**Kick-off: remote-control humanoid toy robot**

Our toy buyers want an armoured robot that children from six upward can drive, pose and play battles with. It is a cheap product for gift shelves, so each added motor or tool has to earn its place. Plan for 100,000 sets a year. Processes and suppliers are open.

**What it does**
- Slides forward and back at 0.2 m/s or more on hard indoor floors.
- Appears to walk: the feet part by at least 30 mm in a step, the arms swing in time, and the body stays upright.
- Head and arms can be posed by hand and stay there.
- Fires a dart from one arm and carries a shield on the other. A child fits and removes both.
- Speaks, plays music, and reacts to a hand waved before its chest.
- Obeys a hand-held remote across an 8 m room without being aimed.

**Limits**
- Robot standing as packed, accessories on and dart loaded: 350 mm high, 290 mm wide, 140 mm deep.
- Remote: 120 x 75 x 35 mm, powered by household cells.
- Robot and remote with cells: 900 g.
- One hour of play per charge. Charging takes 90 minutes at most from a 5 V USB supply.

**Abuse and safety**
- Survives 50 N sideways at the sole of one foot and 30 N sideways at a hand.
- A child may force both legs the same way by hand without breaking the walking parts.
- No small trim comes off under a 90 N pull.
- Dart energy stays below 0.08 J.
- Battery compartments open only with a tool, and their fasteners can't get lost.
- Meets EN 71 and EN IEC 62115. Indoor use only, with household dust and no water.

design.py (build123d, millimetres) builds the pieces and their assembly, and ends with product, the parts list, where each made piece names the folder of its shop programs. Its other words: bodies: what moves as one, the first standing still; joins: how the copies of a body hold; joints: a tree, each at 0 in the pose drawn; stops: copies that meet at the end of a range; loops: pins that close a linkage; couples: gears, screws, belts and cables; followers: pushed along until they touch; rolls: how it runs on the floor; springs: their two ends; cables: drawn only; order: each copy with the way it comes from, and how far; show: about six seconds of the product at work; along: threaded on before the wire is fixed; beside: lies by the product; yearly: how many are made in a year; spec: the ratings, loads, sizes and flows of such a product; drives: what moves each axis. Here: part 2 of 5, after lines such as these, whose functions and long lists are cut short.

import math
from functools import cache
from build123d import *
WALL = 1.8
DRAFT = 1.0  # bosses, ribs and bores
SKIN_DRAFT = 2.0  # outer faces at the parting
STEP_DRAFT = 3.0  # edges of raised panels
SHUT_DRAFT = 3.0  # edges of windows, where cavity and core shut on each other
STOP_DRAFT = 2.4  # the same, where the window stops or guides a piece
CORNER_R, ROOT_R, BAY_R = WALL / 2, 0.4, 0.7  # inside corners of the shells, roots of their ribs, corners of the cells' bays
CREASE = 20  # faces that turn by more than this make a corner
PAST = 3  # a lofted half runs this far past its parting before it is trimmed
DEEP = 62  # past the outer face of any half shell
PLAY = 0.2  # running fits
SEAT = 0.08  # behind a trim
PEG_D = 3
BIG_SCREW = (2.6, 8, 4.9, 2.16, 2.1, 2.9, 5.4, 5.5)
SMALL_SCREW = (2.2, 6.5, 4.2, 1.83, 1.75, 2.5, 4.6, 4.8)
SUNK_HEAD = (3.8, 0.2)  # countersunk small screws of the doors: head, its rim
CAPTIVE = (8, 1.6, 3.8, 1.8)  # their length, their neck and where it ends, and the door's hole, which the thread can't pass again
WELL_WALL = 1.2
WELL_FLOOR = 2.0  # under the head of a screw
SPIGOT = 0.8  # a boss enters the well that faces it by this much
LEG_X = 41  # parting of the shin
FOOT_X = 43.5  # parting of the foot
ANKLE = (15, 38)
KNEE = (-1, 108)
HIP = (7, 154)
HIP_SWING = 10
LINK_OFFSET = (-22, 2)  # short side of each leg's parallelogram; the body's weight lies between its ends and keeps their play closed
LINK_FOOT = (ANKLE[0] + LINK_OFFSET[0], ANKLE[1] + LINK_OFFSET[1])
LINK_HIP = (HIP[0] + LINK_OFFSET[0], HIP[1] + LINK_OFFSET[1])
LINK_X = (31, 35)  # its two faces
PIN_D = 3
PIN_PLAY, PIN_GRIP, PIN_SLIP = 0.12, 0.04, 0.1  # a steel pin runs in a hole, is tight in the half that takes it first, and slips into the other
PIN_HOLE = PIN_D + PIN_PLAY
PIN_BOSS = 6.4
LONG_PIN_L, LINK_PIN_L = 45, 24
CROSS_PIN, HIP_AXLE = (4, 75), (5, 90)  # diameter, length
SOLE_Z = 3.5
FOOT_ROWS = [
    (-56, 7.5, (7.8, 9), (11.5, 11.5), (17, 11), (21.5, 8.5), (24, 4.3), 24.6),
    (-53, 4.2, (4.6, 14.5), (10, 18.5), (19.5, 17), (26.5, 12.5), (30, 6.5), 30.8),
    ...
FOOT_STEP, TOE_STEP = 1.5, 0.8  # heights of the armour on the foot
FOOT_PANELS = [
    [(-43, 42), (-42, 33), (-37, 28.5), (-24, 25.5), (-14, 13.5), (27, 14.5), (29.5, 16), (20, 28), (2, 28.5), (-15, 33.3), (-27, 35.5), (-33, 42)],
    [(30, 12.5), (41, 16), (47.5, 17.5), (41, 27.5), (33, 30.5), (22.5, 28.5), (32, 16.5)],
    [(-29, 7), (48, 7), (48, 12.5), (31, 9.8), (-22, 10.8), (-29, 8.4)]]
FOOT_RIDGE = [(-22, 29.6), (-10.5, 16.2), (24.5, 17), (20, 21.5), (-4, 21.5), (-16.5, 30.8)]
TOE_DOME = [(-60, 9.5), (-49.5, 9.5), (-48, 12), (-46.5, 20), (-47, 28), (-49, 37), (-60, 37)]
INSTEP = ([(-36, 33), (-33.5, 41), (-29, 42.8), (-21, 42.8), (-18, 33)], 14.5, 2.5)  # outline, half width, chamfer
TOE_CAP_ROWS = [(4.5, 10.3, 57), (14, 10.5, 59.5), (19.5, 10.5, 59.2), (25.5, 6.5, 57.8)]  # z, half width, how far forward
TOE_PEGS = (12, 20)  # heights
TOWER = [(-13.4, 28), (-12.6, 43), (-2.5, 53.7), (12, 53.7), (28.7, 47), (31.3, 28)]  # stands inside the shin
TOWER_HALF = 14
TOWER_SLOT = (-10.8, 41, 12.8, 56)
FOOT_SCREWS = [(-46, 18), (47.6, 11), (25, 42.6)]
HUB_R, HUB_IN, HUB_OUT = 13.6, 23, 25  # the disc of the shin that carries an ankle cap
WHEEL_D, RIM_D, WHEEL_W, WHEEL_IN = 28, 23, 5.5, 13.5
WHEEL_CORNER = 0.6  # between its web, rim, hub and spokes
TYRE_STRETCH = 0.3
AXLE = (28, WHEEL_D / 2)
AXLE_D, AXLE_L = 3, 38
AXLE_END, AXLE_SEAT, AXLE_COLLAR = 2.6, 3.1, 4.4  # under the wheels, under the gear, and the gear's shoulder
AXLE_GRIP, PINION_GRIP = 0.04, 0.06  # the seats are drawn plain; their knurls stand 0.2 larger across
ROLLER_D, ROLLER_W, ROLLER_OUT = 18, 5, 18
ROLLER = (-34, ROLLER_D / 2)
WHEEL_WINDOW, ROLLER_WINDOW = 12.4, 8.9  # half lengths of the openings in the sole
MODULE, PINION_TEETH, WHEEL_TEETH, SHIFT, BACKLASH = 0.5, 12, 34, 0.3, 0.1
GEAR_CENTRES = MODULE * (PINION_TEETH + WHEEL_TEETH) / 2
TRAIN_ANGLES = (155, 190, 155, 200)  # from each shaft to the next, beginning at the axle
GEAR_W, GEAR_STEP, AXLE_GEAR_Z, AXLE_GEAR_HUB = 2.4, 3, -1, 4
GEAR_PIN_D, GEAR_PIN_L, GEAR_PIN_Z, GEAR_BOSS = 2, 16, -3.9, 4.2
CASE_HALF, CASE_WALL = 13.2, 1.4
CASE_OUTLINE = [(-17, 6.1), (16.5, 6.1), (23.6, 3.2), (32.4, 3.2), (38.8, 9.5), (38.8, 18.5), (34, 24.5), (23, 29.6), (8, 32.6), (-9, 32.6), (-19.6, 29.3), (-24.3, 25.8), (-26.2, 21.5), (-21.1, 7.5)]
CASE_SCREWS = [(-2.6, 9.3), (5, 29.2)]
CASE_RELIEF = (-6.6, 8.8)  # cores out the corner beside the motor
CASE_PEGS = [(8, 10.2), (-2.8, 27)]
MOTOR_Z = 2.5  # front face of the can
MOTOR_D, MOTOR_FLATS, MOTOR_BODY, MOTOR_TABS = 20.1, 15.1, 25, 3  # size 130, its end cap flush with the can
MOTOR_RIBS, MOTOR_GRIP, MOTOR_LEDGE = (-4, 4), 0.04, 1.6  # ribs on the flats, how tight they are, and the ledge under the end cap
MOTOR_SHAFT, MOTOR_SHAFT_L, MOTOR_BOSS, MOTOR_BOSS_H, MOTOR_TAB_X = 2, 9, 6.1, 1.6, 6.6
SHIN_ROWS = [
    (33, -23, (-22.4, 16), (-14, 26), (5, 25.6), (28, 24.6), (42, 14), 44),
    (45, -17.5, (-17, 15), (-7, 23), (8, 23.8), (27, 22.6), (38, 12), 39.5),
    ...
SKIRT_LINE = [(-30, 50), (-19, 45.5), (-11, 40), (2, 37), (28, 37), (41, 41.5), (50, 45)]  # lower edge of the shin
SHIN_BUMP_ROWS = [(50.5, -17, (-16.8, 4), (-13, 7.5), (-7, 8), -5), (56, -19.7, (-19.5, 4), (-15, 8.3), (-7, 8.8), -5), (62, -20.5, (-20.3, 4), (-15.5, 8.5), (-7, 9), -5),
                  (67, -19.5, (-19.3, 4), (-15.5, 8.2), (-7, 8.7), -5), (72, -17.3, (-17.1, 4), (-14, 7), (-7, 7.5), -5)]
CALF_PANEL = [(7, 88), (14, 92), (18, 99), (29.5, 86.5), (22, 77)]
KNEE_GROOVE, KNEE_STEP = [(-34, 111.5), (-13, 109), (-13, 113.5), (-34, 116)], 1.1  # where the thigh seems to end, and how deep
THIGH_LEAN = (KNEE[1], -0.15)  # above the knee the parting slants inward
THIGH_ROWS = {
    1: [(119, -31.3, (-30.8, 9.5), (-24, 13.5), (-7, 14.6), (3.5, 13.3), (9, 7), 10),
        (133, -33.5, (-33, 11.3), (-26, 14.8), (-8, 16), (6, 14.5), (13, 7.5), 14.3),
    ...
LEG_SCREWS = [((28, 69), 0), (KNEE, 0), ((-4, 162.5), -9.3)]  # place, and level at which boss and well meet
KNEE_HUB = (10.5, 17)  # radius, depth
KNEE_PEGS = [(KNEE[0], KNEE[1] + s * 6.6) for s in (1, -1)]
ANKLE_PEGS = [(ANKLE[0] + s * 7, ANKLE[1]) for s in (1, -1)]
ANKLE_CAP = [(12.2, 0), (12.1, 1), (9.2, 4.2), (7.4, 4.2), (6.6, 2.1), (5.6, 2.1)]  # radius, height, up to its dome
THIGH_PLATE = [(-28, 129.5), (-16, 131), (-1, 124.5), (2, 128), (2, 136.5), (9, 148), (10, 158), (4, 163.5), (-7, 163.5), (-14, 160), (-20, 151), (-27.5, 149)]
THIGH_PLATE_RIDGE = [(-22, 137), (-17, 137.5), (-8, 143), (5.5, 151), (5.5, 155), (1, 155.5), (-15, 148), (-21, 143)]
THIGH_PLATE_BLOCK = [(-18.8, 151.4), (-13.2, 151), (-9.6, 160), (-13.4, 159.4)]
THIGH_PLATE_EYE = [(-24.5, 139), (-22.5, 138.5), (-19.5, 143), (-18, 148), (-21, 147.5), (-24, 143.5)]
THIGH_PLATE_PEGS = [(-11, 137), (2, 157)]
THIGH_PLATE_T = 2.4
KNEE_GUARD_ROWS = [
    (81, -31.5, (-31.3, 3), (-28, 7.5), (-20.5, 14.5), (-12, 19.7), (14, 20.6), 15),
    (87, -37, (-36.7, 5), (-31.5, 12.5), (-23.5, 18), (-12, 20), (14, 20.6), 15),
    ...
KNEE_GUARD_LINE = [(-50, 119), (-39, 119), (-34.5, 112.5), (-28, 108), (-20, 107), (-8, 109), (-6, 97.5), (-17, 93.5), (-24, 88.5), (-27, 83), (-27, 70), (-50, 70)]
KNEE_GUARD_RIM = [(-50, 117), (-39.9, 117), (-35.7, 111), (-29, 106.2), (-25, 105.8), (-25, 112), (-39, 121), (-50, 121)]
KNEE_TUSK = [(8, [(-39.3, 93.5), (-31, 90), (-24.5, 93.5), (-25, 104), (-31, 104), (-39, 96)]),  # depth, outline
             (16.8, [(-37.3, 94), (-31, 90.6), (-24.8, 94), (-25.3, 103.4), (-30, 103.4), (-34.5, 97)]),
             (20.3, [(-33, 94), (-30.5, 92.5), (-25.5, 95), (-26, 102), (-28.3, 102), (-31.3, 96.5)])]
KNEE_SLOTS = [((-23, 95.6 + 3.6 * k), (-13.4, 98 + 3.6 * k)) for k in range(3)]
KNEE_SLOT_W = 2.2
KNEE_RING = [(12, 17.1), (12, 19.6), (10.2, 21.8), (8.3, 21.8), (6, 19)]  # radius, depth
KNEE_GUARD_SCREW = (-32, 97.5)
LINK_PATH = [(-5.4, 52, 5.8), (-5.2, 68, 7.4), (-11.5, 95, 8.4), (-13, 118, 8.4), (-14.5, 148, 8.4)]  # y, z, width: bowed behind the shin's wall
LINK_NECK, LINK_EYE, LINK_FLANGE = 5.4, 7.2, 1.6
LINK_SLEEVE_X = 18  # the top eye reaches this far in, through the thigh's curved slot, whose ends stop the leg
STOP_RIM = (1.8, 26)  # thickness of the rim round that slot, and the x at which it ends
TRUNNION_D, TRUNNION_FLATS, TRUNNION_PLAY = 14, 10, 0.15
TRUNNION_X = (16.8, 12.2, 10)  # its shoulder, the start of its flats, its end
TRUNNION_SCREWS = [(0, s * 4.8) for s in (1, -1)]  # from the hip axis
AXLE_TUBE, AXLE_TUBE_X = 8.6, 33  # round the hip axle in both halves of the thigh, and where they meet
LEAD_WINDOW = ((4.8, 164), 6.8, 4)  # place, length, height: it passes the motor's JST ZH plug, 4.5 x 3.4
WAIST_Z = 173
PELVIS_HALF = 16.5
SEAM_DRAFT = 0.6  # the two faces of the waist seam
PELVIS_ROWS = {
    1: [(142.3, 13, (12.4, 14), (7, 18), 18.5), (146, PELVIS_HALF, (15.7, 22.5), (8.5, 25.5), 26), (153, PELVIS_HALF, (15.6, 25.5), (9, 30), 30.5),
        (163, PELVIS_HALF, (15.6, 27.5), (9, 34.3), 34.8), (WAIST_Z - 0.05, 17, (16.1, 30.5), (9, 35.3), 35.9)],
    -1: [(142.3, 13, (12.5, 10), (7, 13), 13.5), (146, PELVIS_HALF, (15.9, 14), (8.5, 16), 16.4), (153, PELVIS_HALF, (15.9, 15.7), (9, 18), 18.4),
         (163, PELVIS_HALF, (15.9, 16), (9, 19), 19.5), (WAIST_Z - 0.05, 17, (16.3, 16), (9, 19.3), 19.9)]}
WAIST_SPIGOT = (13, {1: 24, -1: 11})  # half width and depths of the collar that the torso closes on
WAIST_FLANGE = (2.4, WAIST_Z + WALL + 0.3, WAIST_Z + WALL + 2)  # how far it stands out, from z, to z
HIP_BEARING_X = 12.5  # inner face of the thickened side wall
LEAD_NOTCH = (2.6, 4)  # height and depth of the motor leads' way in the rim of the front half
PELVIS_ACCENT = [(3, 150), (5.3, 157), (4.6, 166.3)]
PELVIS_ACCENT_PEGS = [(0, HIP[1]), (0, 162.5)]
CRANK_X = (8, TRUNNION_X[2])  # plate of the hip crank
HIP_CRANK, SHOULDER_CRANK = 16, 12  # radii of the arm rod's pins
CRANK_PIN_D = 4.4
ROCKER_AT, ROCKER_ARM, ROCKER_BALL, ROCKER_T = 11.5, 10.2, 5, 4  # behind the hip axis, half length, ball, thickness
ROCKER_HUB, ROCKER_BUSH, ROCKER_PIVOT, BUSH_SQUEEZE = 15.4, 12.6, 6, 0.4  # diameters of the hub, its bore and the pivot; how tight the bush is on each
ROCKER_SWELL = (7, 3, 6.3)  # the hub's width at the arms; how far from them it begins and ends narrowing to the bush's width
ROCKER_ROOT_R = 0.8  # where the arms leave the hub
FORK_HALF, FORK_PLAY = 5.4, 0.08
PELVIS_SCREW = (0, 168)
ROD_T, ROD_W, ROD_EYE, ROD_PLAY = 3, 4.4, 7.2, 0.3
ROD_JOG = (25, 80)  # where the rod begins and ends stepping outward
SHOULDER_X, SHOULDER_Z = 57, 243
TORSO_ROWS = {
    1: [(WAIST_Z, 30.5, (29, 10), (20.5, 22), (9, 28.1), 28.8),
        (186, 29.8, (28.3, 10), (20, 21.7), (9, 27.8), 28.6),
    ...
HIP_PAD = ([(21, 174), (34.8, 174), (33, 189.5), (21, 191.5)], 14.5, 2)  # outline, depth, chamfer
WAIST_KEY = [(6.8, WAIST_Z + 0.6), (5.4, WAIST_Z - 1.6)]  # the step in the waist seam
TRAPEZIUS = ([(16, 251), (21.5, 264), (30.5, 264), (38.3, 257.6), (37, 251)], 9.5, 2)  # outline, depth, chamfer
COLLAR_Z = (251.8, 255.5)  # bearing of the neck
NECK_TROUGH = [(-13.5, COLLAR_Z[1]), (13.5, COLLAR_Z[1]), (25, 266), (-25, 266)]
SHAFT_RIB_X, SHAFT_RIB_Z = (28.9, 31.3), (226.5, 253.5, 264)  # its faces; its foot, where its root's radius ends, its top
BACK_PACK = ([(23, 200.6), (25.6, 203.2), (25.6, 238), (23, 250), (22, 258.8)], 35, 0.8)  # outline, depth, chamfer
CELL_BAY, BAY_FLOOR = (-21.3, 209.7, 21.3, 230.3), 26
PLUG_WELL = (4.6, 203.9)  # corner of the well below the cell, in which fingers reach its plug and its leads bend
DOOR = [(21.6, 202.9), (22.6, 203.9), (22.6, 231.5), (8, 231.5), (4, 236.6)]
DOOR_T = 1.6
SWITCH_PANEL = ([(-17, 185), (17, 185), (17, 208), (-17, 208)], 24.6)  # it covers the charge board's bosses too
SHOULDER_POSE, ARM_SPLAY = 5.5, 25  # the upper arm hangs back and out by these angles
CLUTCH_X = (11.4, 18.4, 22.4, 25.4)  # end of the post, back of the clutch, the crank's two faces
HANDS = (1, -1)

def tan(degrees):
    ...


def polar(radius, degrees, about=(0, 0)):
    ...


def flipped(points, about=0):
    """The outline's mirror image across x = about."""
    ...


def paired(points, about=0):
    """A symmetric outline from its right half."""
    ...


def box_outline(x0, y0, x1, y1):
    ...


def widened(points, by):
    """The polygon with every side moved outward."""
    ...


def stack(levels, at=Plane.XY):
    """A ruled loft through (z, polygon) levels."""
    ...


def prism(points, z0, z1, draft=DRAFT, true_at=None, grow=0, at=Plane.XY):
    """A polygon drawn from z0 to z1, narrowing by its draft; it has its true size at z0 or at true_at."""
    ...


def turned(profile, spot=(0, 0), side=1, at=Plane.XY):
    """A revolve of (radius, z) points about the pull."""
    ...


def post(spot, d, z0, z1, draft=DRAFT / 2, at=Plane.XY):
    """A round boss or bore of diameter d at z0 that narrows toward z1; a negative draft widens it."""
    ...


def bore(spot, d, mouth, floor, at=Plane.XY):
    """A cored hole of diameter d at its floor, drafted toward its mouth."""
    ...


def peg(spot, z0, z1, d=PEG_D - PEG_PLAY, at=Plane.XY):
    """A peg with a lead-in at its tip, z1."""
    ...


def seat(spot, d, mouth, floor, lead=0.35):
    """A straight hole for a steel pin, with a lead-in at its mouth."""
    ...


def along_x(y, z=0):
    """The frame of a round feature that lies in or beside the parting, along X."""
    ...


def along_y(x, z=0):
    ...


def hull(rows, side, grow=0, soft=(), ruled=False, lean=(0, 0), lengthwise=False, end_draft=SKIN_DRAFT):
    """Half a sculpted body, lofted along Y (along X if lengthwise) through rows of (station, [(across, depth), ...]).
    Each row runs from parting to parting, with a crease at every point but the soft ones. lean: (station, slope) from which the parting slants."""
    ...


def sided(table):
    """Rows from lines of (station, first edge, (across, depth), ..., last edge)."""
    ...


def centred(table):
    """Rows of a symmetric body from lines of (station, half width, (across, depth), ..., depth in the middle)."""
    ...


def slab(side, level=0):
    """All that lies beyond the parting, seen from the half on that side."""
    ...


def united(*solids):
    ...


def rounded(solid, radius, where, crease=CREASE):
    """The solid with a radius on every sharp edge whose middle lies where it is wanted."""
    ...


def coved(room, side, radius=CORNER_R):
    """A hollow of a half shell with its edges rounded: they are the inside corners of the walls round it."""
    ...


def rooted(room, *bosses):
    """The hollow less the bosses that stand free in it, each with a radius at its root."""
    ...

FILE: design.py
def panels(outlines, skin, side, z0=-1, z1=DEEP, true_at=None):
    """Raised panels: the outlines, drawn along the pull as far as a grown skin."""
    blocks = [prism(o, side * z0, side * z1, STEP_DRAFT, side * (z0 if true_at is None else true_at)) for o in outlines]
    return [s for block in blocks for s in block.intersect(skin).solids()]


def dents(outlines, skin, side, z0, z1, true_at):
    """Sunk panels: the outlines, drawn along the pull down to a shrunk skin."""
    return [s for o in outlines for s in prism(o, side * z1, side * z0, STEP_DRAFT, side * true_at).cut(skin).solids()]


def boss(spot, side, size=BIG_SCREW, level=0, spigot=SPIGOT):
    """A screw boss that rises from the wall on that side to level, and into the well that faces it."""
    return post(spot, size[6], level - side * spigot, side * DEEP, -DRAFT / 2)


def pilot(spot, side, size=BIG_SCREW, level=0, depth=None, spigot=SPIGOT):
    """The cored hole that the screw forms its thread in."""
    depth = depth or size[1]
    return turned([(0, -spigot - 0.1), (size[4] / 2 + 0.35, -spigot - 0.1), (size[4] / 2, -spigot + 0.3), (size[4] / 2 - depth * tan(DRAFT / 2), depth), (0, depth)],
                  spot, side, Plane.XY.offset(level))


def well_tube(spot, side, size=BIG_SCREW, level=0, part=1, draft=DRAFT / 2):
    """The tube round a screw's well; with part 0.5, its middle."""
    return post(spot, size[7] + 2 * WELL_WALL * part, level + side * (1 - part) * (SPIGOT + WELL_FLOOR + 0.8), side * DEEP, -draft)


def well(spot, side, size=BIG_SCREW, level=0):
    """The well that a screw's head sinks into, its clearance hole, and the socket for the boss."""
    floor, socket = SPIGOT + WELL_FLOOR, size[6] / 2 + 0.08
    return turned([(0, -0.5), (socket, -0.5), (socket, SPIGOT), (size[5] / 2, SPIGOT), (size[5] / 2, floor), (size[7] / 2, floor),
                   (size[7] / 2 + DEEP * tan(DRAFT / 2), DEEP), (0, DEEP)], spot, side, Plane.XY.offset(level))


def screw_place(spot, side, level=0, sunk=SPIGOT + WELL_FLOOR):
    """Where a screw sits that is driven from that side."""
    return Location((*spot, level + side * sunk), (0 if side > 0 else 180, 0, 0))


def slot(spot, length, width, z0, z1, angle=0, at=Plane.XY, draft=0):
    """A round-ended slot or pad, drawn from z0 to z1."""
    with BuildPart() as shape:
        with BuildSketch(at.offset(z0)), Locations(spot):
            SlotOverall(length, width, rotation=angle)
        extrude(amount=z1 - z0, taper=draft)
    return shape.part.solid()


def bevelled(points, z0, z1, bevel, grow=0):
    """A drafted block with a chamfer round its top."""
    way, lean, bevel = math.copysign(1, z1 - z0), abs(z1 - z0) * tan(SKIN_DRAFT), max(bevel + 0.6 * grow, 0.3)
    return stack([(z0, widened(points, grow)), (z1 + way * (grow - bevel), widened(points, grow - lean)), (z1 + way * grow, widened(points, grow - lean - bevel))])


def bevelled_room(points, z0, z1, bevel, grow):
    """The hollow of a bevelled block, with a radius behind the chamfer."""
    way = math.copysign(1, z1 - z0)
    return rounded(prism(points, z0, z1 + way * grow, SKIN_DRAFT, grow=grow), max(bevel + grow / 4, -grow / 2), lambda p: abs(p.Z - z0) > 1)


def other_hand(piece):
    """The same piece for the right side."""
    with BuildPart() as twin:
        add(piece)
        mirror(about=Plane.XY, mode=Mode.REPLACE)
    return twin.part


# ---------------------------------------------------------------- feet

@cache
def foot_skin(side, grow=0):
    return hull(sided(FOOT_ROWS), side, grow, soft=(2, 3, 4, 5), lengthwise=True)


def cheek(side):
    """Outer face of the tower on that side of the foot."""
    return LEG_X - FOOT_X + side * TOWER_HALF


def tower(side, grow=0):
    return prism(TOWER, -side * PAST, cheek(side) + side * grow, DRAFT, 0, grow)


def foot_body(side, grow=0):
    return united(foot_skin(side, grow), bevelled(INSTEP[0], -side * (PAST - 1), side * INSTEP[1], INSTEP[2], grow), tower(side, grow))


def foot_room(side):
    return united(coved(foot_skin(side, -WALL), side), bevelled_room(INSTEP[0], -side * (PAST - 1), side * INSTEP[1], INSTEP[2], -WALL), coved(tower(side, -WALL), side))


def link_face(side):
    """Where the foot's boss meets the link."""
    return 0 if side > 0 else LINK_X[0] - FOOT_X - PLAY


def pin_seat(side):
    return PIN_D + (PIN_SLIP if side > 0 else -PIN_GRIP)


def foot_openings(side):
    """Windows for wheel and roller, the way for link and wires, and the seats of the toe cap."""
    windows = ((AXLE[0], WHEEL_WINDOW, WHEEL_IN + WHEEL_W + 0.6), (ROLLER[0], ROLLER_WINDOW, ROLLER_OUT + PLAY + 0.3))
    slot_end = link_face(side) - 0.5 if side < 0 else 4
    return [*(prism(box_outline(y - reach, SOLE_Z - 2, y + reach, SOLE_Z + 2.3), -side, side * depth, SHUT_DRAFT, side * depth) for y, reach, depth in windows),
            prism(box_outline(*TOWER_SLOT), -side, slot_end, SHUT_DRAFT, slot_end),
            *(post((0, 0), PEG_D, -60, -53, 0, along_x(z)) for z in TOE_PEGS)]


def hub_room(side, wall=0):
    """The foot's flank gives way to the shin's hub; with wall, what lies behind it."""
    return post(ANKLE, 2 * (HUB_R + wall) + 1.2, LEG_X - FOOT_X + side * (HUB_IN - 0.4 - wall), side * DEEP, -SHUT_DRAFT)


def foot_half(side):
    far, block = side * DEEP, side * (ROLLER_OUT + PLAY)
    link_pin_end = cheek(-1) + 0.9 + (LINK_PIN_L + PLAY if side > 0 else 0)
    inside = [post(ANKLE, PIN_BOSS, cheek(side) - side * 4, cheek(side), -DRAFT),
              post(LINK_FOOT, PIN_BOSS, link_face(side), cheek(side), -DRAFT),
              prism(box_outline(ROLLER[0] - 2.8, 0, ROLLER[0] + 2.8, ROLLER[1] + 2.8), block, far, -DRAFT / 2),
              *(post(p, PIN_BOSS - 0.8, side * (CASE_HALF + 0.05), far, -DRAFT / 2) for p in CASE_PEGS),
              *((boss if side > 0 else well_tube)(p, side, SMALL_SCREW) for p in FOOT_SCREWS)]
    if side > 0:
        inside += [prism(box_outline(y, z - 1.9, y + 6, z + 1.9), 0, far, -DRAFT / 2) for y, z in FOOT_SCREWS[1:]]  # tie the bosses to the wall behind them
    else:
        inside.append(hub_room(side, WALL))
    with BuildPart() as half:
        add(foot_body(side))
        add(panels(FOOT_PANELS, foot_skin(side, FOOT_STEP), side, true_at=24))
        add(panels([FOOT_RIDGE], foot_skin(side, FOOT_STEP + 0.7), side, 14, 36, 28))
        add(panels([TOE_DOME], foot_skin(side, TOE_STEP), side, true_at=12))
        add(united(foot_room(side), slab(side)).cut(*inside), mode=Mode.SUBTRACT)
        add(foot_openings(side), mode=Mode.SUBTRACT)
        add([hub_room(side),
             seat(ANKLE, PIN_HOLE, cheek(side) - side * 4, cheek(side) + side * 0.3),
             seat(LINK_FOOT, pin_seat(side), link_face(side), link_pin_end),
             bore(ROLLER, PIN_HOLE, block - side, side * (LONG_PIN_L / 2 + PLAY)),
             *(bore(p, PIN_D, side * (CASE_HALF - 1), side * (CASE_HALF + depth)) for p, depth in zip(CASE_PEGS, (14, 8)))], mode=Mode.SUBTRACT)
        add([pilot(p, side, SMALL_SCREW, depth=depth) if side > 0 else well(p, side, SMALL_SCREW) for p, depth in zip(FOOT_SCREWS, (18, 16, 9))], mode=Mode.SUBTRACT)
    return half.part


@cache
def make_left_outer_foot():
    return foot_half(1)


@cache
def make_left_inner_foot():
    return foot_half(-1)


def make_right_outer_foot():
    return other_hand(make_left_outer_foot())


def make_right_inner_foot():
    return other_hand(make_left_inner_foot())


def toe_skins(grow):
    """Both halves of the foot in the toe cap's frame: X across, Y up, Z forward."""
    return [Plane.XZ.location.inverse() * Plane.YZ.location * foot_skin(side, grow) for side in (1, -1)]


def make_toe_cap():
    with BuildPart() as cap:
        add(bevelled(paired([(a, z) for z, a, _ in TOE_CAP_ROWS]), 52, TOE_CAP_ROWS[1][2] + 0.1, 1.4))
        with BuildSketch(Plane.YZ):
            Polygon((0, 46), (30, 46), (30, TOE_CAP_ROWS[-1][2] - 1), *((z, ahead) for z, _, ahead in reversed(TOE_CAP_ROWS[1:])), (0, TOE_CAP_ROWS[0][2] - 1), align=None)
        extrude(amount=20, both=True, mode=Mode.INTERSECT)
        add(toe_skins(TOE_STEP + SEAT), mode=Mode.SUBTRACT)
        add([peg((0, z), 57.2, 53.4) for z in TOE_PEGS])
    return cap.part


# ---------------------------------------------------------------- foot drive

def train():
    """Centres of the axle, the three compound gears and the motor."""
    spots = [AXLE]
    for angle in TRAIN_ANGLES:
        spots.append(polar(GEAR_CENTRES, angle, spots[-1]))
    return spots


def gear_level(k):
    """Lower face of the large wheel on shaft k; the motor's pinion is shaft 4."""
    return AXLE_GEAR_Z + GEAR_STEP * k


def gear_turns():
    """How each shaft is turned so that its teeth mesh; every gear has a tooth on its own +X."""
    turns = [0]
    for angle in TRAIN_ANGLES:
        turns.append(angle + 180 + 180 / PINION_TEETH + (angle - turns[-1]) * WHEEL_TEETH / PINION_TEETH)
    return turns


def teeth(count, shift, z):
    """Involute outline, 20 degrees."""
    pitch = MODULE * count / 2
    base, tip, root = pitch * math.cos(math.radians(20)), pitch + MODULE * (1 + shift), pitch - MODULE * (1.25 - shift)

    def flank(r):
        involute = [math.tan(a) - a for a in (math.radians(20), math.acos(min(base / r, 1)))]
        return math.degrees((MODULE * (math.pi / 2 + 2 * shift * tan(20)) - BACKLASH / 2) / (2 * pitch) + involute[0] - involute[1])

    start = max(base, root)
    with BuildSketch(Plane.XY.offset(z)) as outline:
        with BuildLine():
            for k in range(count):
                mid, on = 360 * k / count, 360 * (k + 1) / count
                for way in (-1, 1):
                    ThreePointArc(*(polar(r, mid + way * flank(r)) for r in (start, (start + tip) / 2, tip)))
                    if root < base:
                        Line(*(polar(r, mid + way * flank(root)) for r in (root, base)))
                Line(polar(tip, mid - flank(tip)), polar(tip, mid + flank(tip)))
                Line(polar(root, mid + flank(root)), polar(root, on - flank(root)))
        make_face()
    return outline.sketch


def make_motor_pinion():
    with BuildPart() as pinion:
        extrude(teeth(PINION_TEETH, SHIFT, 0), GEAR_STEP + 0.6, dir=(0, 0, 1))
        add(post((0, 0), MOTOR_SHAFT - PINION_GRIP, -1, 5, 0), mode=Mode.SUBTRACT)
    return pinion.part


def make_compound_gear():
    with BuildPart() as gear:
        extrude(teeth(WHEEL_TEETH, -SHIFT, 0), GEAR_W, dir=(0, 0, 1))
        extrude(teeth(PINION_TEETH, SHIFT, 0), GEAR_STEP + PLAY, dir=(0, 0, -1))
        add(turned([(2.4, GEAR_W + 1), (2.6, GEAR_W - 0.9), (6.2, GEAR_W - 0.9), (6.4, GEAR_W + 1)]), mode=Mode.SUBTRACT)  # thin web
        add(post((0, 0), GEAR_PIN_D + PIN_PLAY, -5, 5, 0), mode=Mode.SUBTRACT)
    return gear.part


def make_axle_gear():
    with BuildPart() as gear:
        extrude(teeth(WHEEL_TEETH, -SHIFT, 0), GEAR_W, dir=(0, 0, 1))
        add(post((0, 0), 6.4, 0, -AXLE_GEAR_HUB, DRAFT))
        add(turned([(3, GEAR_W + 1), (3.2, GEAR_W - 0.9), (6.2, GEAR_W - 0.9), (6.4, GEAR_W + 1)]), mode=Mode.SUBTRACT)
        add(seat((0, 0), AXLE_SEAT - AXLE_GRIP, -AXLE_GEAR_HUB, 5, 0.3), mode=Mode.SUBTRACT)
    return gear.part


def axle_profile():
    """(radius, z). Its knurled ends pass freely through gear and bearings; the wheels stop on the cones, the gear on the collar."""
    r, end, half, low, high = AXLE_D / 2, AXLE_END / 2, AXLE_L / 2, AXLE_GEAR_Z - AXLE_GEAR_HUB, AXLE_GEAR_Z + GEAR_W
    tip = [(r, WHEEL_IN + 0.07), (end, WHEEL_IN + 0.27), (end, half - 0.3), (end - 0.3, half), (0, half)]
    return [*((a, -z) for a, z in reversed(tip)), (r, low - 1), (AXLE_COLLAR / 2, low - 1), (AXLE_COLLAR / 2, low), (AXLE_SEAT / 2, low), (AXLE_SEAT / 2, high), (r, high + 0.3), *tip]


def make_axle():
    """Knurled under the gear and both wheels."""
    with BuildPart() as axle:
        add(turned(axle_profile()))
    return axle.part


def make_wheel():
    bore, rim = (AXLE_END - AXLE_GRIP) / 2, RIM_D / 2
    room = turned([(3, WHEEL_W), (3.1, 1.5), (rim - 1.5, 1.5), (rim - 1.4, WHEEL_W)])
    spokes = [prism([polar(2.8, a - 13), polar(rim - 1, a - 3.5), polar(rim - 1, a + 3.5), polar(2.8, a + 13)], 1, WHEEL_W - 1.2) for a in range(0, 360, 60)]
    with BuildPart() as wheel:
        add(turned([(bore + 0.3, 0), (rim + 1, 0), (rim + 1, 1), (rim, 1), (rim - 0.05, WHEEL_W), (bore, WHEEL_W), (bore, 0.3)]))
        add(rounded(room.cut(*spokes), WHEEL_CORNER, lambda p: p.Z < WHEEL_W - 2), mode=Mode.SUBTRACT)
    return wheel.part


def make_tyre():
    """Its bore is smaller than the rim that it is stretched over."""
    with BuildPart() as tyre:
        Cylinder(WHEEL_D / 2, WHEEL_W - 1, align=(Align.CENTER, Align.CENTER, Align.MIN))
        fillet(tyre.edges().filter_by(GeomType.CIRCLE), 0.6)
        Cylinder(RIM_D / 2 - TYRE_STRETCH, 3 * WHEEL_W, mode=Mode.SUBTRACT)
    return tyre.part


def make_roller():
    bore, r, top = (PIN_D + PLAY) / 2, ROLLER_D / 2, ROLLER_OUT - 0.1
    with BuildPart() as roller:
        add(turned([(bore + 0.15, 0), (2.8, 0), (3, top - ROLLER_W), (r - 0.4, top - ROLLER_W), (r, top - ROLLER_W + 0.4), (r, top - 0.4), (r - 0.4, top),
                    (r - 1.6, top), (r - 1.7, top - ROLLER_W + 1.6), (3.1, top - ROLLER_W + 1.6), (3, top), (bore, top), (bore, top - ROLLER_W + 0.4)]))
    return roller.part


def motor_frame():
    return Pos(*train()[-1], MOTOR_Z) * Rot(Z=TRAIN_ANGLES[-1] - 90)


def can(d, z0, z1, draft=0):
    """The motor's section, round with two flats."""
    half = (MOTOR_FLATS + d - MOTOR_D) / 2
    return post((0, 0), d, z0, z1, draft).intersect(prism(box_outline(-d, -half, d, half), z0 - (z1 - z0), z1 + (z1 - z0), draft, z0)).solid()


def case_box(grow=0):
    """Its wall runs evenly round the edge of its floor."""
    return rounded(prism(CASE_OUTLINE, CASE_HALF - CASE_WALL - grow, -CASE_HALF - grow, DRAFT / 2, 0, grow), 1.5 * CASE_WALL + grow, lambda p: p.Z < -CASE_HALF / 2)


def case_body(grow=0):
    """The gearcase's box, and the sleeve that carries the motor's tail, bevelled under the foot's flank."""
    sleeve, tail = can(MOTOR_D + 2 * (CASE_WALL + grow) - 0.1, -12, -MOTOR_BODY - CASE_WALL - grow, DRAFT / 2), -MOTOR_BODY - 3
    sleeve = sleeve.cut(prism([(tail, 4.5), (tail, 14.5), (tail + 10, 14.5)], -12, 12, 0, at=along_y(0)))
    return united(case_box(grow), motor_frame() * sleeve)


def motor_seat():
    """The motor's pocket. Six crush ribs with straight crests grip the can, so that its pinion keeps its centres; the end cap rests on a ledge."""
    def rib(reach):
        return stack([(z, [(reach + lead, -half), (reach + 1, -half - 1), (reach + 1, half + 1), (reach + lead, half)])
                      for z, lead, half in ((0.1, 0.4, 0.1), (-1, 0, 0.1), (-MOTOR_BODY - 1, 0, 0.45))])

    ribs = [*(Rot(Z=turn) * rib((MOTOR_D - MOTOR_GRIP) / 2) for turn in (0, 180)),
            *(Pos(X=x) * Rot(Z=turn) * rib((MOTOR_FLATS - MOTOR_GRIP) / 2) for x in MOTOR_RIBS for turn in (90, -90))]
    return united(can(MOTOR_D + 0.15, -MOTOR_BODY, 0.5, -DRAFT / 2).cut(*ribs), can(MOTOR_D - 2 * MOTOR_LEDGE, -10, -30))


def make_gearcase():
    rim, floor, shafts = CASE_HALF - CASE_WALL, CASE_WALL - CASE_HALF, train()
    cradle = motor_frame() * prism(box_outline(-20, -MOTOR_FLATS / 2 - CASE_WALL, 20, 20), 0, -25, -DRAFT / 2)
    inside = [cradle, motor_frame() * prism(box_outline(-1, -GEAR_CENTRES, 1, 0), 0, -25, -DRAFT / 2), *(post(shafts[k], GEAR_BOSS, gear_level(k) - GEAR_STEP - 2 * PLAY, -20, -DRAFT / 2) for k in (1, 2, 3)),
              post(AXLE, PIN_BOSS, floor + 3, -20, -DRAFT), *(post(p, SMALL_SCREW[6], rim + 1, -20, -DRAFT / 2) for p in CASE_SCREWS)]
    with BuildPart() as case:
        add(case_body())
        add(case_box(-CASE_WALL).cut(*inside), mode=Mode.SUBTRACT)
        add([peg(p, floor, -CASE_HALF - 3.5, PIN_D) for p in CASE_PEGS])
        add(motor_frame() * motor_seat(), mode=Mode.SUBTRACT)
        add([seat(AXLE, AXLE_D + PIN_PLAY, floor + 3, -CASE_HALF - 0.1),
             *(seat(shafts[k], GEAR_PIN_D - PIN_GRIP, gear_level(k) - GEAR_STEP - 2 * PLAY, GEAR_PIN_Z, 0.3) for k in (1, 2, 3)),
             *(pilot(p, -1, SMALL_SCREW, rim, 18, 0) for p in CASE_SCREWS), bore(CASE_RELIEF, 2, MOTOR_Z + 0.1, floor)], mode=Mode.SUBTRACT)
    return case.part


def make_gearcase_lid():
    under, shafts = CASE_HALF - CASE_WALL, train()
    with BuildPart() as lid:
        add(prism(CASE_OUTLINE, under, CASE_HALF, DRAFT, grow=0.1))
        lip = prism(CASE_OUTLINE[:8], under, under - 1.2, DRAFT, grow=-CASE_WALL - 0.15).cut(prism(CASE_OUTLINE[:8], under + 1, 0, 0, grow=-CASE_WALL - 1.2))
        add(lip.intersect(prism(box_outline(3, 0, 45, 26), under, 0, 0)).solids().sort_by(SortBy.VOLUME)[-1])  # locates the lid in the case
        add([post(AXLE, PIN_BOSS, under - 3, under + 0.5, -DRAFT), *(post(shafts[k], GEAR_BOSS, gear_level(k) + GEAR_W + PLAY, under + 0.5, -DRAFT / 2) for k in (1, 2, 3))])
        add([motor_frame() * post((x, 0), 2.8, 0, under - MOTOR_Z + 0.5, -DRAFT) for x in (-7.3, 7.3)])  # hold the motor down
        add([peg(p, under + 0.5, CASE_HALF + 3.5, PIN_D) for p in CASE_PEGS])
        add([seat(AXLE, AXLE_D + PIN_PLAY, under - 3, 20), *(seat(shafts[k], GEAR_PIN_D + PIN_SLIP, gear_level(k) + GEAR_W + PLAY, CASE_HALF - 0.9, 0.3) for k in (1, 2, 3)),
             *(post(p, SMALL_SCREW[5], 0, 20, 0) for p in CASE_SCREWS)], mode=Mode.SUBTRACT)
    return lid.part

def make_motor():
    with BuildPart() as motor:
        add(can(MOTOR_D, 0, -MOTOR_BODY))
        add(post((0, 0), MOTOR_BOSS, -MOTOR_BODY - MOTOR_TABS / 2, MOTOR_BOSS_H, 0))
        add(post((0, 0), MOTOR_SHAFT + 0.04, -MOTOR_BOSS_H - 1, 3, 0), mode=Mode.SUBTRACT)
        with Locations((-MOTOR_TAB_X, 0, -MOTOR_BODY), (MOTOR_TAB_X, 0, -MOTOR_BODY)):
            Box(0.4, 2, MOTOR_TABS, align=(Align.CENTER, Align.CENTER, Align.MAX))  # terminals
    return motor.part


def make_motor_shaft():
    with BuildPart() as shaft:
        add(peg((0, 0), -MOTOR_BOSS_H - 0.9, MOTOR_SHAFT_L, MOTOR_SHAFT))
    return shaft.part


def make_motor_capacitor():
    """In the motor's frame: a ceramic disc behind the end cap, whose leads lie on the two terminals."""
    z, reach = -MOTOR_BODY - MOTOR_TABS + 0.5, MOTOR_TAB_X - 0.2
    with BuildPart() as capacitor:
        add(post((0, 0), 4, z - 0.9, z + 0.9, 0))
        add(prism(box_outline(-reach, -0.3, reach, 0.3), z - 0.25, z + 0.25, 0))
    return capacitor.part


def dowel(d, length):
    with BuildPart() as pin:
        Cylinder(d / 2, length, align=(Align.CENTER, Align.CENTER, Align.MIN))
        chamfer(pin.edges().filter_by(GeomType.CIRCLE), d / 10)
    return pin.part


def make_foot_pin():
    """The ankle turns on one, the rollers on another."""
    return dowel(PIN_D, LONG_PIN_L)


def make_cross_pin():
    """Hardened: it carries both links and stops both legs."""
    return dowel(*CROSS_PIN)


def make_hip_axle():
    """Hardened: it runs through both thighs and takes the bending when the feet are pulled apart."""
    return dowel(*HIP_AXLE)


def captive_screw():
    """Countersunk, with a neck above its thread; its origin is the middle of its flat top."""
    d, (head, rim), (length, neck, end, _) = SMALL_SCREW[0], SUNK_HEAD, CAPTIVE
    with BuildPart() as screw:
        add(turned([(0, -length), (neck / 2, -length), (d / 2, 0.4 - length), (d / 2, -end), (neck / 2, -end), (neck / 2, (neck - head) / 2 - rim), (head / 2, -rim), (head / 2, 0), (0, 0)]))
        for turn in (0, 90):
            Box(head / 2, d / 5, 1.6, rotation=(0, 0, turn), mode=Mode.SUBTRACT)
    return screw.part


def tapping_screw(size, flange=0):
    """Pan head with a cross recess; with flange, a washer head."""
    d, length, head, high = size[:4]
    brim = [(flange / 2, 0), (flange / 2, 0.5), (head / 2, 0.5)] if flange else [(head / 2, 0)]
    with BuildPart() as screw:
        add(turned([(0, -length), (d / 10, -length), (d / 2, 0.8 * d - length), (d / 2, 0), *brim, (head / 2, 0.55 * high), (head / 3, high), (0, high)]))
        with Locations((0, 0, high)):
            for turn in (0, 90):
                Box(head / 2, d / 5, high, rotation=(0, 0, turn), mode=Mode.SUBTRACT)
    return screw.part


# ---------------------------------------------------------------- legs

@cache
def leg_skin(side, grow=0):
    return hull(sided(SHIN_ROWS + THIGH_ROWS[side]), side, grow, soft=(3, 4, 5), lean=THIGH_LEAN)


def leg_slab(side):
    """All beyond the leg's bent parting."""
    top = 400
    line = [(-top, 0), (THIGH_LEAN[0], 0), (top, THIGH_LEAN[1] * (top - THIGH_LEAN[0])), (top, -side * 150), (-top, -side * 150)]
    return prism(line, -top, top, 0, at=Plane.YZ)


@cache
def leg_body(side, grow=0, radius=0):
    """With a radius, the sharp crease up its front is rounded."""
    hubs = [post(ANKLE, 2 * (HUB_R + grow), side * (HUB_OUT + grow), side * 8, -DRAFT), post(KNEE, 2 * (KNEE_HUB[0] + grow), side * (KNEE_HUB[1] + grow), side * 8, -DRAFT)]
    if side < 0:
        hubs.append(post(HIP, TRUNNION_D + 4 + 2 * grow, TRUNNION_X[0] - LEG_X - grow, -14, -DRAFT))
    skin = rounded(leg_skin(side, grow), radius, lambda p: p.Z * side > 0 and ANKLE[1] < p.Y < HIP[1], 2 * CREASE) if radius else leg_skin(side, grow)
    body = united(skin, hull(sided(SHIN_BUMP_ROWS), side, grow), *hubs)
    body = body.cut(*dents([widened(KNEE_GROOVE, -0.8 * grow)], leg_skin(side, grow - KNEE_STEP), side, -PAST - 2, 20, 12))
    return body.cut(post(KNEE, 2 * (KNEE_RING[0][0] + 0.4 - grow), side * (KNEE_HUB[1] + grow), side * 32, -DRAFT),
                    post(ANKLE, 2 * (HUB_R - 0.4 - grow), side * (HUB_OUT + grow), side * 32, -DRAFT))


def on_hip(offset):
    return HIP[0] + offset[0], HIP[1] + offset[1]


def below_skirt(side):
    return prism([*SKIRT_LINE, (50, 20), (-30, 20)], -side * 5, side * 30, STEP_DRAFT, side * 12)


def stop_slot(x0, x1, grow=0, draft=DRAFT / 2):
    """The curved slot in which the link's sleeve swings; it widens from x0 to x1."""
    reach, towards = math.hypot(*LINK_OFFSET), math.degrees(math.atan2(LINK_OFFSET[1], LINK_OFFSET[0]))
    swing = HIP_SWING - math.degrees((PLAY + 0.1) / reach)
    with BuildPart() as shape:
        with BuildSketch(Plane.XY.offset(x0 - LEG_X)):
            SlotArc(Edge.make_three_point_arc(*(polar(reach, towards + a, HIP) for a in (-swing, 0, swing))), LINK_EYE + 2 * (PLAY + grow))
        extrude(amount=x1 - x0, taper=-draft)
    return shape.part.solid()


def lead_window(x0, x1):
    (y, z), length, height = LEAD_WINDOW
    return prism(box_outline(y - length / 2, z - height / 2, y + length / 2, z + height / 2), x0 - LEG_X, x1 - LEG_X, -DRAFT / 2)


def hip_inside(side):
    """The tube round the hip axle with its gussets; the rim of the stop, or the rib that keeps the cross pin central."""
    meet, far = AXLE_TUBE_X - LEG_X + side * 0.05, side * DEEP
    gussets = [prism(box_outline(HIP[0] - 0.6, HIP[1] - 12, HIP[0] + 0.6, HIP[1] + (12 if side > 0 else 0)), meet + side * 4, far, -DRAFT / 2),
               prism(box_outline(HIP[0], HIP[1] - 0.6, HIP[0] + 14, HIP[1] + 0.6), meet + side * 4, far, -DRAFT / 2)]
    if side > 0:
        extra = prism(box_outline(LINK_HIP[0] - 0.6, LINK_HIP[1] - 6, LINK_HIP[0] + 0.9, LINK_HIP[1] + 6), CROSS_PIN[1] / 2 + 0.3 - LEG_X, far, -DRAFT / 2)
    else:
        extra = stop_slot(STOP_RIM[1], 12, STOP_RIM[0])
    return [post(HIP, AXLE_TUBE, meet, far, -DRAFT / 2), *gussets, extra]


def leg_half(side):
    far, axle = side * DEEP, HIP_AXLE[0] + PIN_PLAY
    inside = [*(boss(p, side, level=level) if side > 0 else well_tube(p, side, level=level, draft=DRAFT) for p, level in LEG_SCREWS), *hip_inside(side)]
    with BuildPart() as half:
        add(leg_body(side))
        add(panels([CALF_PANEL], leg_skin(side, 0.7), side, 6, 30, 20))
        add(united(leg_body(side, -WALL, CORNER_R), leg_slab(side)).cut(*inside), mode=Mode.SUBTRACT)
        add(below_skirt(side), mode=Mode.SUBTRACT)
        add(turned([(0, TOWER_HALF + PLAY), (PIN_BOSS / 2, TOWER_HALF + PLAY), (PIN_BOSS / 2 + 0.15, HUB_IN), (HUB_R + 0.1, HUB_IN), (HUB_R + 0.1, HUB_OUT), (0, HUB_OUT)], ANKLE, side))
        add([seat(ANKLE, pin_seat(side), side * (TOWER_HALF + PLAY), side * (LONG_PIN_L / 2 + PLAY)), *(post(p, PEG_D, side * 20, far, 0) for p in ANKLE_PEGS),
             *(post(p, PEG_D, side * 13, far, 0) for p in KNEE_PEGS)], mode=Mode.SUBTRACT)
        if side > 0:
            add([*(pilot(p, side, level=level, depth=depth) for (p, level), depth in zip(LEG_SCREWS, (14, 11, 9))), *(post(p, PEG_D, 0, far, 0) for p in THIGH_PLATE_PEGS),
                 bore(HIP, axle, AXLE_TUBE_X - LEG_X - 1, HIP_AXLE[1] / 2 + 0.3 - LEG_X)], mode=Mode.SUBTRACT)
        else:
            shoulder, flats, end = (x - LEG_X for x in TRUNNION_X)
            add(post(HIP, TRUNNION_D + 0.03, shoulder + 1, end, DRAFT / 2))
            add([prism(box_outline(HIP[0] + s * TRUNNION_FLATS / 2, HIP[1] - 8, HIP[0] + s * 8, HIP[1] + 8), flats, end - 1, -DRAFT) for s in (1, -1)], mode=Mode.SUBTRACT)
            add([post(HIP, axle, end + 3, end - 0.1, -DRAFT), bore(HIP, axle, AXLE_TUBE_X - LEG_X + 1, end + 3), *(pilot(on_hip(p), 1, SMALL_SCREW, end, 6.8, 0) for p in TRUNNION_SCREWS)], mode=Mode.SUBTRACT)
            add([stop_slot(TRUNNION_X[0], STOP_RIM[1] + 1), lead_window(TRUNNION_X[0] - 0.1, AXLE_TUBE_X)], mode=Mode.SUBTRACT)
            add([well(p, side, level=level) for p, level in LEG_SCREWS], mode=Mode.SUBTRACT)
    return half.part


@cache
def make_left_outer_leg():
    return leg_half(1)


@cache
def make_left_inner_leg():
    return leg_half(-1)


def make_right_outer_leg():
    return other_hand(make_left_outer_leg())


def make_right_inner_leg():
    return other_hand(make_left_inner_leg())


@cache
def make_left_thigh_plate():
    with BuildPart() as plate:
        add(panels([THIGH_PLATE], leg_skin(1, THIGH_PLATE_T), 1, -3, 25, 9))
        add(panels([THIGH_PLATE_RIDGE, THIGH_PLATE_BLOCK], leg_skin(1, THIGH_PLATE_T + 1.3), 1, 3, 20, 12))
        add(dents([THIGH_PLATE_EYE], leg_skin(1, THIGH_PLATE_T - 0.9), 1, 8, 18, 12), mode=Mode.SUBTRACT)
        add(leg_skin(1, SEAT), mode=Mode.SUBTRACT)
        add([peg(p, top, top - 5.5) for p, top in zip(THIGH_PLATE_PEGS, (13, 9))])
    return plate.part


def make_right_thigh_plate():
    return other_hand(make_left_thigh_plate())


@cache
def guard_skin(side, grow=0):
    return hull(sided(KNEE_GUARD_ROWS), side, grow, soft=(2, 3))


def knee_guard(side):
    foot, floor = KNEE_RING[0][1], KNEE_RING[-1][1]
    middle = [(5, floor), (4.2, floor + 1.1), (2.4, floor + 1.8), (0, floor + 2), (0, foot)] if side > 0 else [(BIG_SCREW[7] / 2 + 0.2, floor), (BIG_SCREW[7] / 2 + 0.2, foot)]
    with BuildPart() as guard:
        add(guard_skin(side))
        add(panels([KNEE_GUARD_RIM], guard_skin(side, 0.6), side, -1, 24, 12))
        add(stack([(side * depth, outline) for depth, outline in KNEE_TUSK]))
        add(united(guard_skin(side, -WALL), slab(side)).cut((boss if side > 0 else well_tube)(KNEE_GUARD_SCREW, side, SMALL_SCREW)), mode=Mode.SUBTRACT)
        add(prism(KNEE_GUARD_LINE, -side * 5, side * 30, DRAFT, side * 10), mode=Mode.INTERSECT)
        add(post(KNEE, 2 * KNEE_RING[0][0] - 2, side * 10, side * 30, 0), mode=Mode.SUBTRACT)
        add(turned([*KNEE_RING, *middle, (8.4, foot), (8.6, foot + 2.4), (9.9, foot + 2.4), (10.3, foot)], KNEE, side))
        add([peg(p, side * (foot + 0.5), side * (foot - 3.4)) for p in KNEE_PEGS])
        with BuildSketch(Plane.XY.offset(side * 15)):
            for start, end in KNEE_SLOTS:
                SlotCenterPoint(((start[0] + end[0]) / 2, (start[1] + end[1]) / 2), end, KNEE_SLOT_W)
        extrude(amount=10, dir=(0, 0, side), mode=Mode.SUBTRACT)
        add(pilot(KNEE_GUARD_SCREW, side, SMALL_SCREW, depth=16.5) if side > 0 else well(KNEE_GUARD_SCREW, side, SMALL_SCREW), mode=Mode.SUBTRACT)
    return guard.part


@cache
def make_left_outer_knee_guard():
    return knee_guard(1)


@cache
def make_left_inner_knee_guard():
    return knee_guard(-1)


def make_right_outer_knee_guard():
    return other_hand(make_left_outer_knee_guard())


def make_right_inner_knee_guard():
    return other_hand(make_left_inner_knee_guard())


def make_ankle_cap():
    (dome, base), crown = ANKLE_CAP[-1], 5
    with BuildPart() as cap:
        with BuildSketch(Plane.XZ):
            with BuildLine():
                Polyline((0, crown - 2), (4, 1.3), (4.3, 0), (8.9, 0), (9, 1.4), (9.4, 1.4), (10.5, 0), *ANKLE_CAP)
                TangentArc((0, crown), (dome, base), tangent=(1, 0))
                Line((0, crown), (0, crown - 2))
            make_face()
        revolve(axis=Axis.Z)
        add([peg((y - ANKLE[0], 0), 0.5, -2.8) for y, _ in ANKLE_PEGS])
    return cap.part


def bar_outline(path, inset=0):
    """A strip along a line of (x, y, width)."""
    return [*((x + w / 2 - inset, y) for x, y, w in path), *((x - w / 2 + inset, y) for x, y, w in reversed(path))]


@cache
def make_left_leg_link():
    thick, spacer, mouth = (x - LINK_X[0] for x in (LINK_X[1], FOOT_X - PLAY, LINK_SLEEVE_X))
    low, high = PIN_HOLE / 2, (CROSS_PIN[0] + PIN_PLAY) / 2
    with BuildPart() as link:
        add(prism(bar_outline([(*LINK_FOOT, LINK_NECK), *LINK_PATH, (*LINK_HIP, LINK_NECK)]), 0, thick))
        add(prism(bar_outline(LINK_PATH, LINK_FLANGE), WALL, thick + 1, -DRAFT), mode=Mode.SUBTRACT)
        add([post(LINK_HIP, LINK_EYE, 0, thick, DRAFT), post(LINK_HIP, LINK_EYE, 0, mouth), post(LINK_FOOT, PIN_BOSS, 0, spacer)])
        add([turned([(0, -1), (low, -1), (low, thick), (low + 0.15, spacer + 1), (0, spacer + 1)], LINK_FOOT),
             turned([(0, mouth - 0.1), (high + 0.8, mouth - 0.1), (high + 0.12, mouth + 1), (high, 0), (high, thick + 1), (0, thick + 1)], LINK_HIP)], mode=Mode.SUBTRACT)
    return link.part


def make_right_leg_link():
    return other_hand(make_left_leg_link())


# ---------------------------------------------------------------- pelvis and gait linkage

@cache
def pelvis_skin(side, grow=0):
    return hull(centred(PELVIS_ROWS[side]), side, grow, soft=(3,), end_draft=SEAM_DRAFT)


@cache
def pelvis_body(side, grow=0):
    """The collar is open at the top, and its inside leans like the edge of a window."""
    half, depths = WAIST_SPIGOT
    collar = prism(box_outline(-half, WAIST_Z - 7, half, WAIST_FLANGE[2] - 0.3 - 3 * grow), -side * PAST, side * (depths[side] + grow), SHUT_DRAFT if grow else DRAFT / 2, 0, grow)
    return united(pelvis_skin(side, grow), collar)


def pelvis_openings(side):
    """Half bearings of the hips; in front, the slots whose ends hold the cross pin without play, and the notches for the motor leads."""
    reach, ahead, r = PELVIS_HALF + 2, -LINK_OFFSET[0], CROSS_PIN[0] / 2
    shapes = [post((0, 0), TRUNNION_D + TRUNNION_PLAY, s * (HIP_BEARING_X - 1), s * reach, 0, along_x(HIP[1])) for s in (1, -1)]
    if side > 0:
        way = paired([(LINK_HIP[1] + r + (ahead - 1) * tan(STOP_DRAFT), -1), (LINK_HIP[1] + r, ahead - 2), (LINK_HIP[1] + r, ahead)], LINK_HIP[1])
        shapes.append(united(prism(way, -reach, reach, 0, at=Plane.YZ), post((0, 0), 2 * r, -reach, reach, 0, along_x(LINK_HIP[1], ahead))))
        z, (height, depth) = LEAD_WINDOW[0][1], LEAD_NOTCH
        shapes += [prism(box_outline(s * (HIP_BEARING_X - 1), z - height / 2, s * reach, z + height / 2), -1, depth, SHUT_DRAFT, depth) for s in (1, -1)]
    return shapes


def pelvis_half(side):
    (half, depths), (out, z0, z1), far = WAIST_SPIGOT, WAIST_FLANGE, side * DEEP
    inside = [*(prism(box_outline(s * HIP_BEARING_X, 140, s * 20, 167), 0, far, -DRAFT / 2) for s in (1, -1)), (boss if side > 0 else well_tube)(PELVIS_SCREW, side)]
    if side > 0:
        inside.append(prism(paired(WAIST_KEY), depths[1] - WALL, far, -DRAFT / 2, grow=1.6))
    else:
        tip, root, r = ROCKER_AT - ROCKER_T / 2 - 0.8, ROCKER_AT + ROCKER_T / 2, ROCKER_PIVOT / 2
        inside.append(turned([(0, tip), (r - 0.5, tip), (r, tip + 0.8), (r + 0.04, root), (r + 1, root), (r + 1.3, 30), (0, 30)], (0, HIP[1]), -1))  # the rocker's pivot
    with BuildPart() as shell:
        add(pelvis_body(side))
        add(prism(box_outline(-half - out, z0, half + out, z1), -side * PAST, side * (depths[side] + out), DRAFT / 2, side * depths[side] / 2))
        add(united(pelvis_body(side, -WALL), slab(side)).cut(*inside), mode=Mode.SUBTRACT)
        add(pelvis_openings(side), mode=Mode.SUBTRACT)
        if side > 0:
            add([pilot(PELVIS_SCREW, 1, depth=18), *(post(p, PEG_D, 26, 40, 0) for p in PELVIS_ACCENT_PEGS), prism(paired(WAIST_KEY), depths[1] + 0.05, 40, -SEAM_DRAFT, grow=0.2)], mode=Mode.SUBTRACT)
        else:
            add([well(PELVIS_SCREW, -1), bore((0, HIP[1]), 2.4, 0, -16.4)], mode=Mode.SUBTRACT)
    return shell.part


def make_pelvis_front():
    return pelvis_half(1)


def make_pelvis_back():
    return pelvis_half(-1)


def make_pelvis_accent():
    with BuildPart() as accent:
        add(panels([paired(PELVIS_ACCENT)], pelvis_skin(1, 2), 1, 24, 40, 34))
        add(pelvis_skin(1, SEAT), mode=Mode.SUBTRACT)
        add([peg(p, top, top - 4.5) for p, top in zip(PELVIS_ACCENT_PEGS, (32.2, 35.8))])
    return accent.part


def make_hip_crank():
    """Z points outward; the same piece, turned over, serves the other hip."""
    plate, hub, fork, tip = CRANK_X[1] - CRANK_X[0], TRUNNION_X[1] - CRANK_X[0], (ROCKER_BALL + FORK_PLAY) / 2, ROCKER_AT + 2.2
    with BuildPart() as crank:
        add([post((0, 0), TRUNNION_D + 2.8, 0, hub), post((-HIP_CRANK, 0), 6.4, 0, plate), post((-HIP_CRANK, 0), CRANK_PIN_D, 0, -ROD_T - 2 * ROD_PLAY),
             prism([(-HIP_CRANK, -2.6), (0, -FORK_HALF), (0, FORK_HALF), (-HIP_CRANK, 2.6)], 0, plate, 0),
             prism([(0, -FORK_HALF), (ROCKER_AT - 1.5, -FORK_HALF), (tip, -fork - 1.6), (tip, fork + 1.6), (ROCKER_AT - 1.5, FORK_HALF), (0, FORK_HALF)], 0, hub, DRAFT / 2)])
        socket = post((0, 0), TRUNNION_D + 0.05, plate, hub + 1, 0).intersect(prism(box_outline(-TRUNNION_FLATS / 2 - 0.01, -9, TRUNNION_FLATS / 2 + 0.01, 9), 0, 9, 0))
        jaw = [(ROCKER_AT - fork - 0.2, fork - 1), (ROCKER_AT - fork + 0.8, fork), (ROCKER_AT + 1, fork), (tip + 0.2, fork + 0.7)]  # with a lead-in for the ball
        add([socket.solid(), prism([*jaw, *((x, -y) for x, y in reversed(jaw))], -1, hub + 1, 0), post((0, 0), HIP_AXLE[0] + 0.3, -1, hub, 0),
             *(post(p, SMALL_SCREW[5], -1, hub, 0) for p in TRUNNION_SCREWS), pilot((-HIP_CRANK, 0), 1, SMALL_SCREW, -ROD_T - 2 * ROD_PLAY, 7, 0)], mode=Mode.SUBTRACT)
    return crank.part


def make_rocker():
    """Its balls lie in the forks of the hip cranks, so that one leg goes back as the other goes forward.
    The hub is widest where the arms bend it."""
    reach, (width, start, end) = TRUNNION_X[1] - 0.4, ROCKER_SWELL
    flank = [(start, width / 2), (end, ROCKER_T / 2), (ROCKER_HUB, ROCKER_T / 2)]
    with BuildPart() as rocker:
        add([post((0, 0), ROCKER_HUB, 0, s * width / 2, DRAFT) for s in (1, -1)])
        add(prism(paired([*flank, *((y, -z) for y, z in reversed(flank))]), -reach, reach, 0, at=Plane.YZ), mode=Mode.INTERSECT)
        add(post((0, 0), ROCKER_T - 0.1, -ROCKER_ARM, ROCKER_ARM, 0, along_x(0)))
        fillet(rocker.edges(Select.NEW), ROCKER_ROOT_R)
        with Locations((ROCKER_ARM, 0), (-ROCKER_ARM, 0)):
            Sphere(ROCKER_BALL / 2, rotation=(0, 90, 30))
        Box(2 * reach, 2 * reach, 2 * ROCKER_BALL, mode=Mode.INTERSECT)
        Cylinder(ROCKER_BUSH / 2, 2 * ROCKER_T, mode=Mode.SUBTRACT)
        add([bore((0, 0), ROCKER_BUSH, s * width, s * ROCKER_T / 2) for s in (1, -1)], mode=Mode.SUBTRACT)  # drafted beyond the bush's seat
    return rocker.part


def make_rocker_bush():
    """60 Shore A, tight on the pivot and in the rocker: it twists with each step, without sliding or play.
    When a hand forces both legs the same way it gives, at about 70 N a ball, until the hips meet their stops."""
    with BuildPart() as bush:
        Cylinder((ROCKER_BUSH + BUSH_SQUEEZE) / 2, ROCKER_T)
        chamfer(bush.edges().filter_by(GeomType.CIRCLE), 0.4)
        Cylinder((ROCKER_PIVOT - BUSH_SQUEEZE) / 2, 2 * ROCKER_T, mode=Mode.SUBTRACT)
    return bush.part


def rod_pins():
    """(y, z) of the pins on the hip crank and on the shoulder crank."""
    return (HIP[0] - HIP_CRANK, HIP[1]), polar(SHOULDER_CRANK, SHOULDER_POSE, (0, SHOULDER_Z))


def make_arm_rod():
    length, (start, end), step = math.dist(*rod_pins()), ROD_JOG, CLUTCH_X[2] - CRANK_X[0]
    path = [(0, 0), (start, 0), (end, step), (length, step)]
    with BuildPart() as rod:
        add(Solid.make_loft([Wire.make_polygon([(x, y, z + up) for x, up in ((-ROD_W / 2, 0), (ROD_W / 2, 0), (ROD_W / 2 - 0.1, ROD_T), (0.1 - ROD_W / 2, ROD_T))]) for y, z in path], ruled=True))
        add([post((0, y), ROD_EYE, z, z + ROD_T, DRAFT) for y, z in (path[0], path[-1])])
        add([seat((0, y), CRANK_PIN_D + PLAY, z + ROD_T, z - 1, 0.3) for y, z in (path[0], path[-1])], mode=Mode.SUBTRACT)
    return rod.part


# ---------------------------------------------------------------- torso

@cache
def torso_skin(side, grow=0):
    return hull(centred(TORSO_ROWS[side]), side, grow, soft=(2, 4, 6), end_draft=SEAM_DRAFT)


def bay(room, floor, outline, face, wall=0):
    """A battery bay in a back shell, with the rebate for its door; with wall, the outside of its tub."""
    tub = rounded(prism(room, wall - floor, -face - 4, -DRAFT, grow=wall), BAY_R + wall, lambda p: p.Z > -face)
    return united(tub, prism(paired(outline), wall + DOOR_T - face, -face - 5, -DRAFT, grow=wall))


def cell_room():
    (x0, z0, x1, z1), (x, z) = CELL_BAY, PLUG_WELL
    return [(x0, z0), (x, z0), (x, z), (x1, z), (x1, z1), (x0, z1)]


def door_boss(spot, face):
    return post(spot, BIG_SCREW[6], CAPTIVE[0] + 1.5 - face, -face - 4, -DRAFT)


def door_pilot(spot, face):
    """Its mouth clears the thread, so that the screw runs out of the boss and then lifts the door."""
    (length, _, neck, _), clear, r = CAPTIVE, SMALL_SCREW[5] / 2, SMALL_SCREW[4] / 2
    return turned([(0, 1), (clear, 1), (clear, neck - 0.3), (r, neck), (r, length + 0.55), (0, length + 0.55)], spot, at=Plane.XY.offset(-face))


def neck_trough(side, grow=0):
    trough = prism(NECK_TROUGH, side * 45, -side * 5, SEAM_DRAFT, 0, -grow)
    return trough if grow else rounded(trough, CORNER_R, lambda p: p.Y < COLLAR_Z[1] + 1 and abs(p.X) > 1)


def torso_shape(side, skin, block, grow):
    """The skin with its pads, and the back pack with the cell's bay, less the trough of the neck."""
    parts = [block(o, -side * (PAST - 0.5), side * depth, bevel, grow) for outline, depth, bevel in (HIP_PAD, TRAPEZIUS) for o in (outline, flipped(outline))]
    if side < 0:
        pack = block(paired(BACK_PACK[0]), -9, -BACK_PACK[1], BACK_PACK[2], grow).cut(bay(cell_room(), BAY_FLOOR, DOOR, BACK_PACK[1], -0.8 * grow))
        joined = united(skin, pack)
        skin = joined if grow else joined.fillet(CORNER_R, [edge for edge in new_edges(skin, pack, combined=joined) if (edge @ 0.5).Y < BACK_PACK[0][-1][1] - 1])
        parts.append(prism(SWITCH_PANEL[0], -12, -SWITCH_PANEL[1] - grow, STEP_DRAFT, -22, grow))
    return united(skin, *parts).cut(neck_trough(side, grow))


def torso_body(side, grow=0):
    return torso_shape(side, torso_skin(side, grow), bevelled, grow)


def torso_room(side):
    """Its wall is rounded into its floor, into the neck's trough, and into the ribs of the shoulders up to their top screws."""
    skin, trough = rounded(torso_skin(side, -WALL), CORNER_R, lambda p: p.Z * side > 0 and p.Y < WAIST_Z + 2 * WALL), neck_trough(side, -WALL)
    room = skin.cut(trough)
    room = room.fillet(CORNER_R, [edge for edge in new_edges(skin, trough, combined=room) if (edge @ 0.5).Z * side > 0])
    return torso_shape(side, rooted(room, *(bearing_rib(side, hand, SHAFT_RIB_Z[1]) for hand in HANDS)), bevelled_room, -WALL)
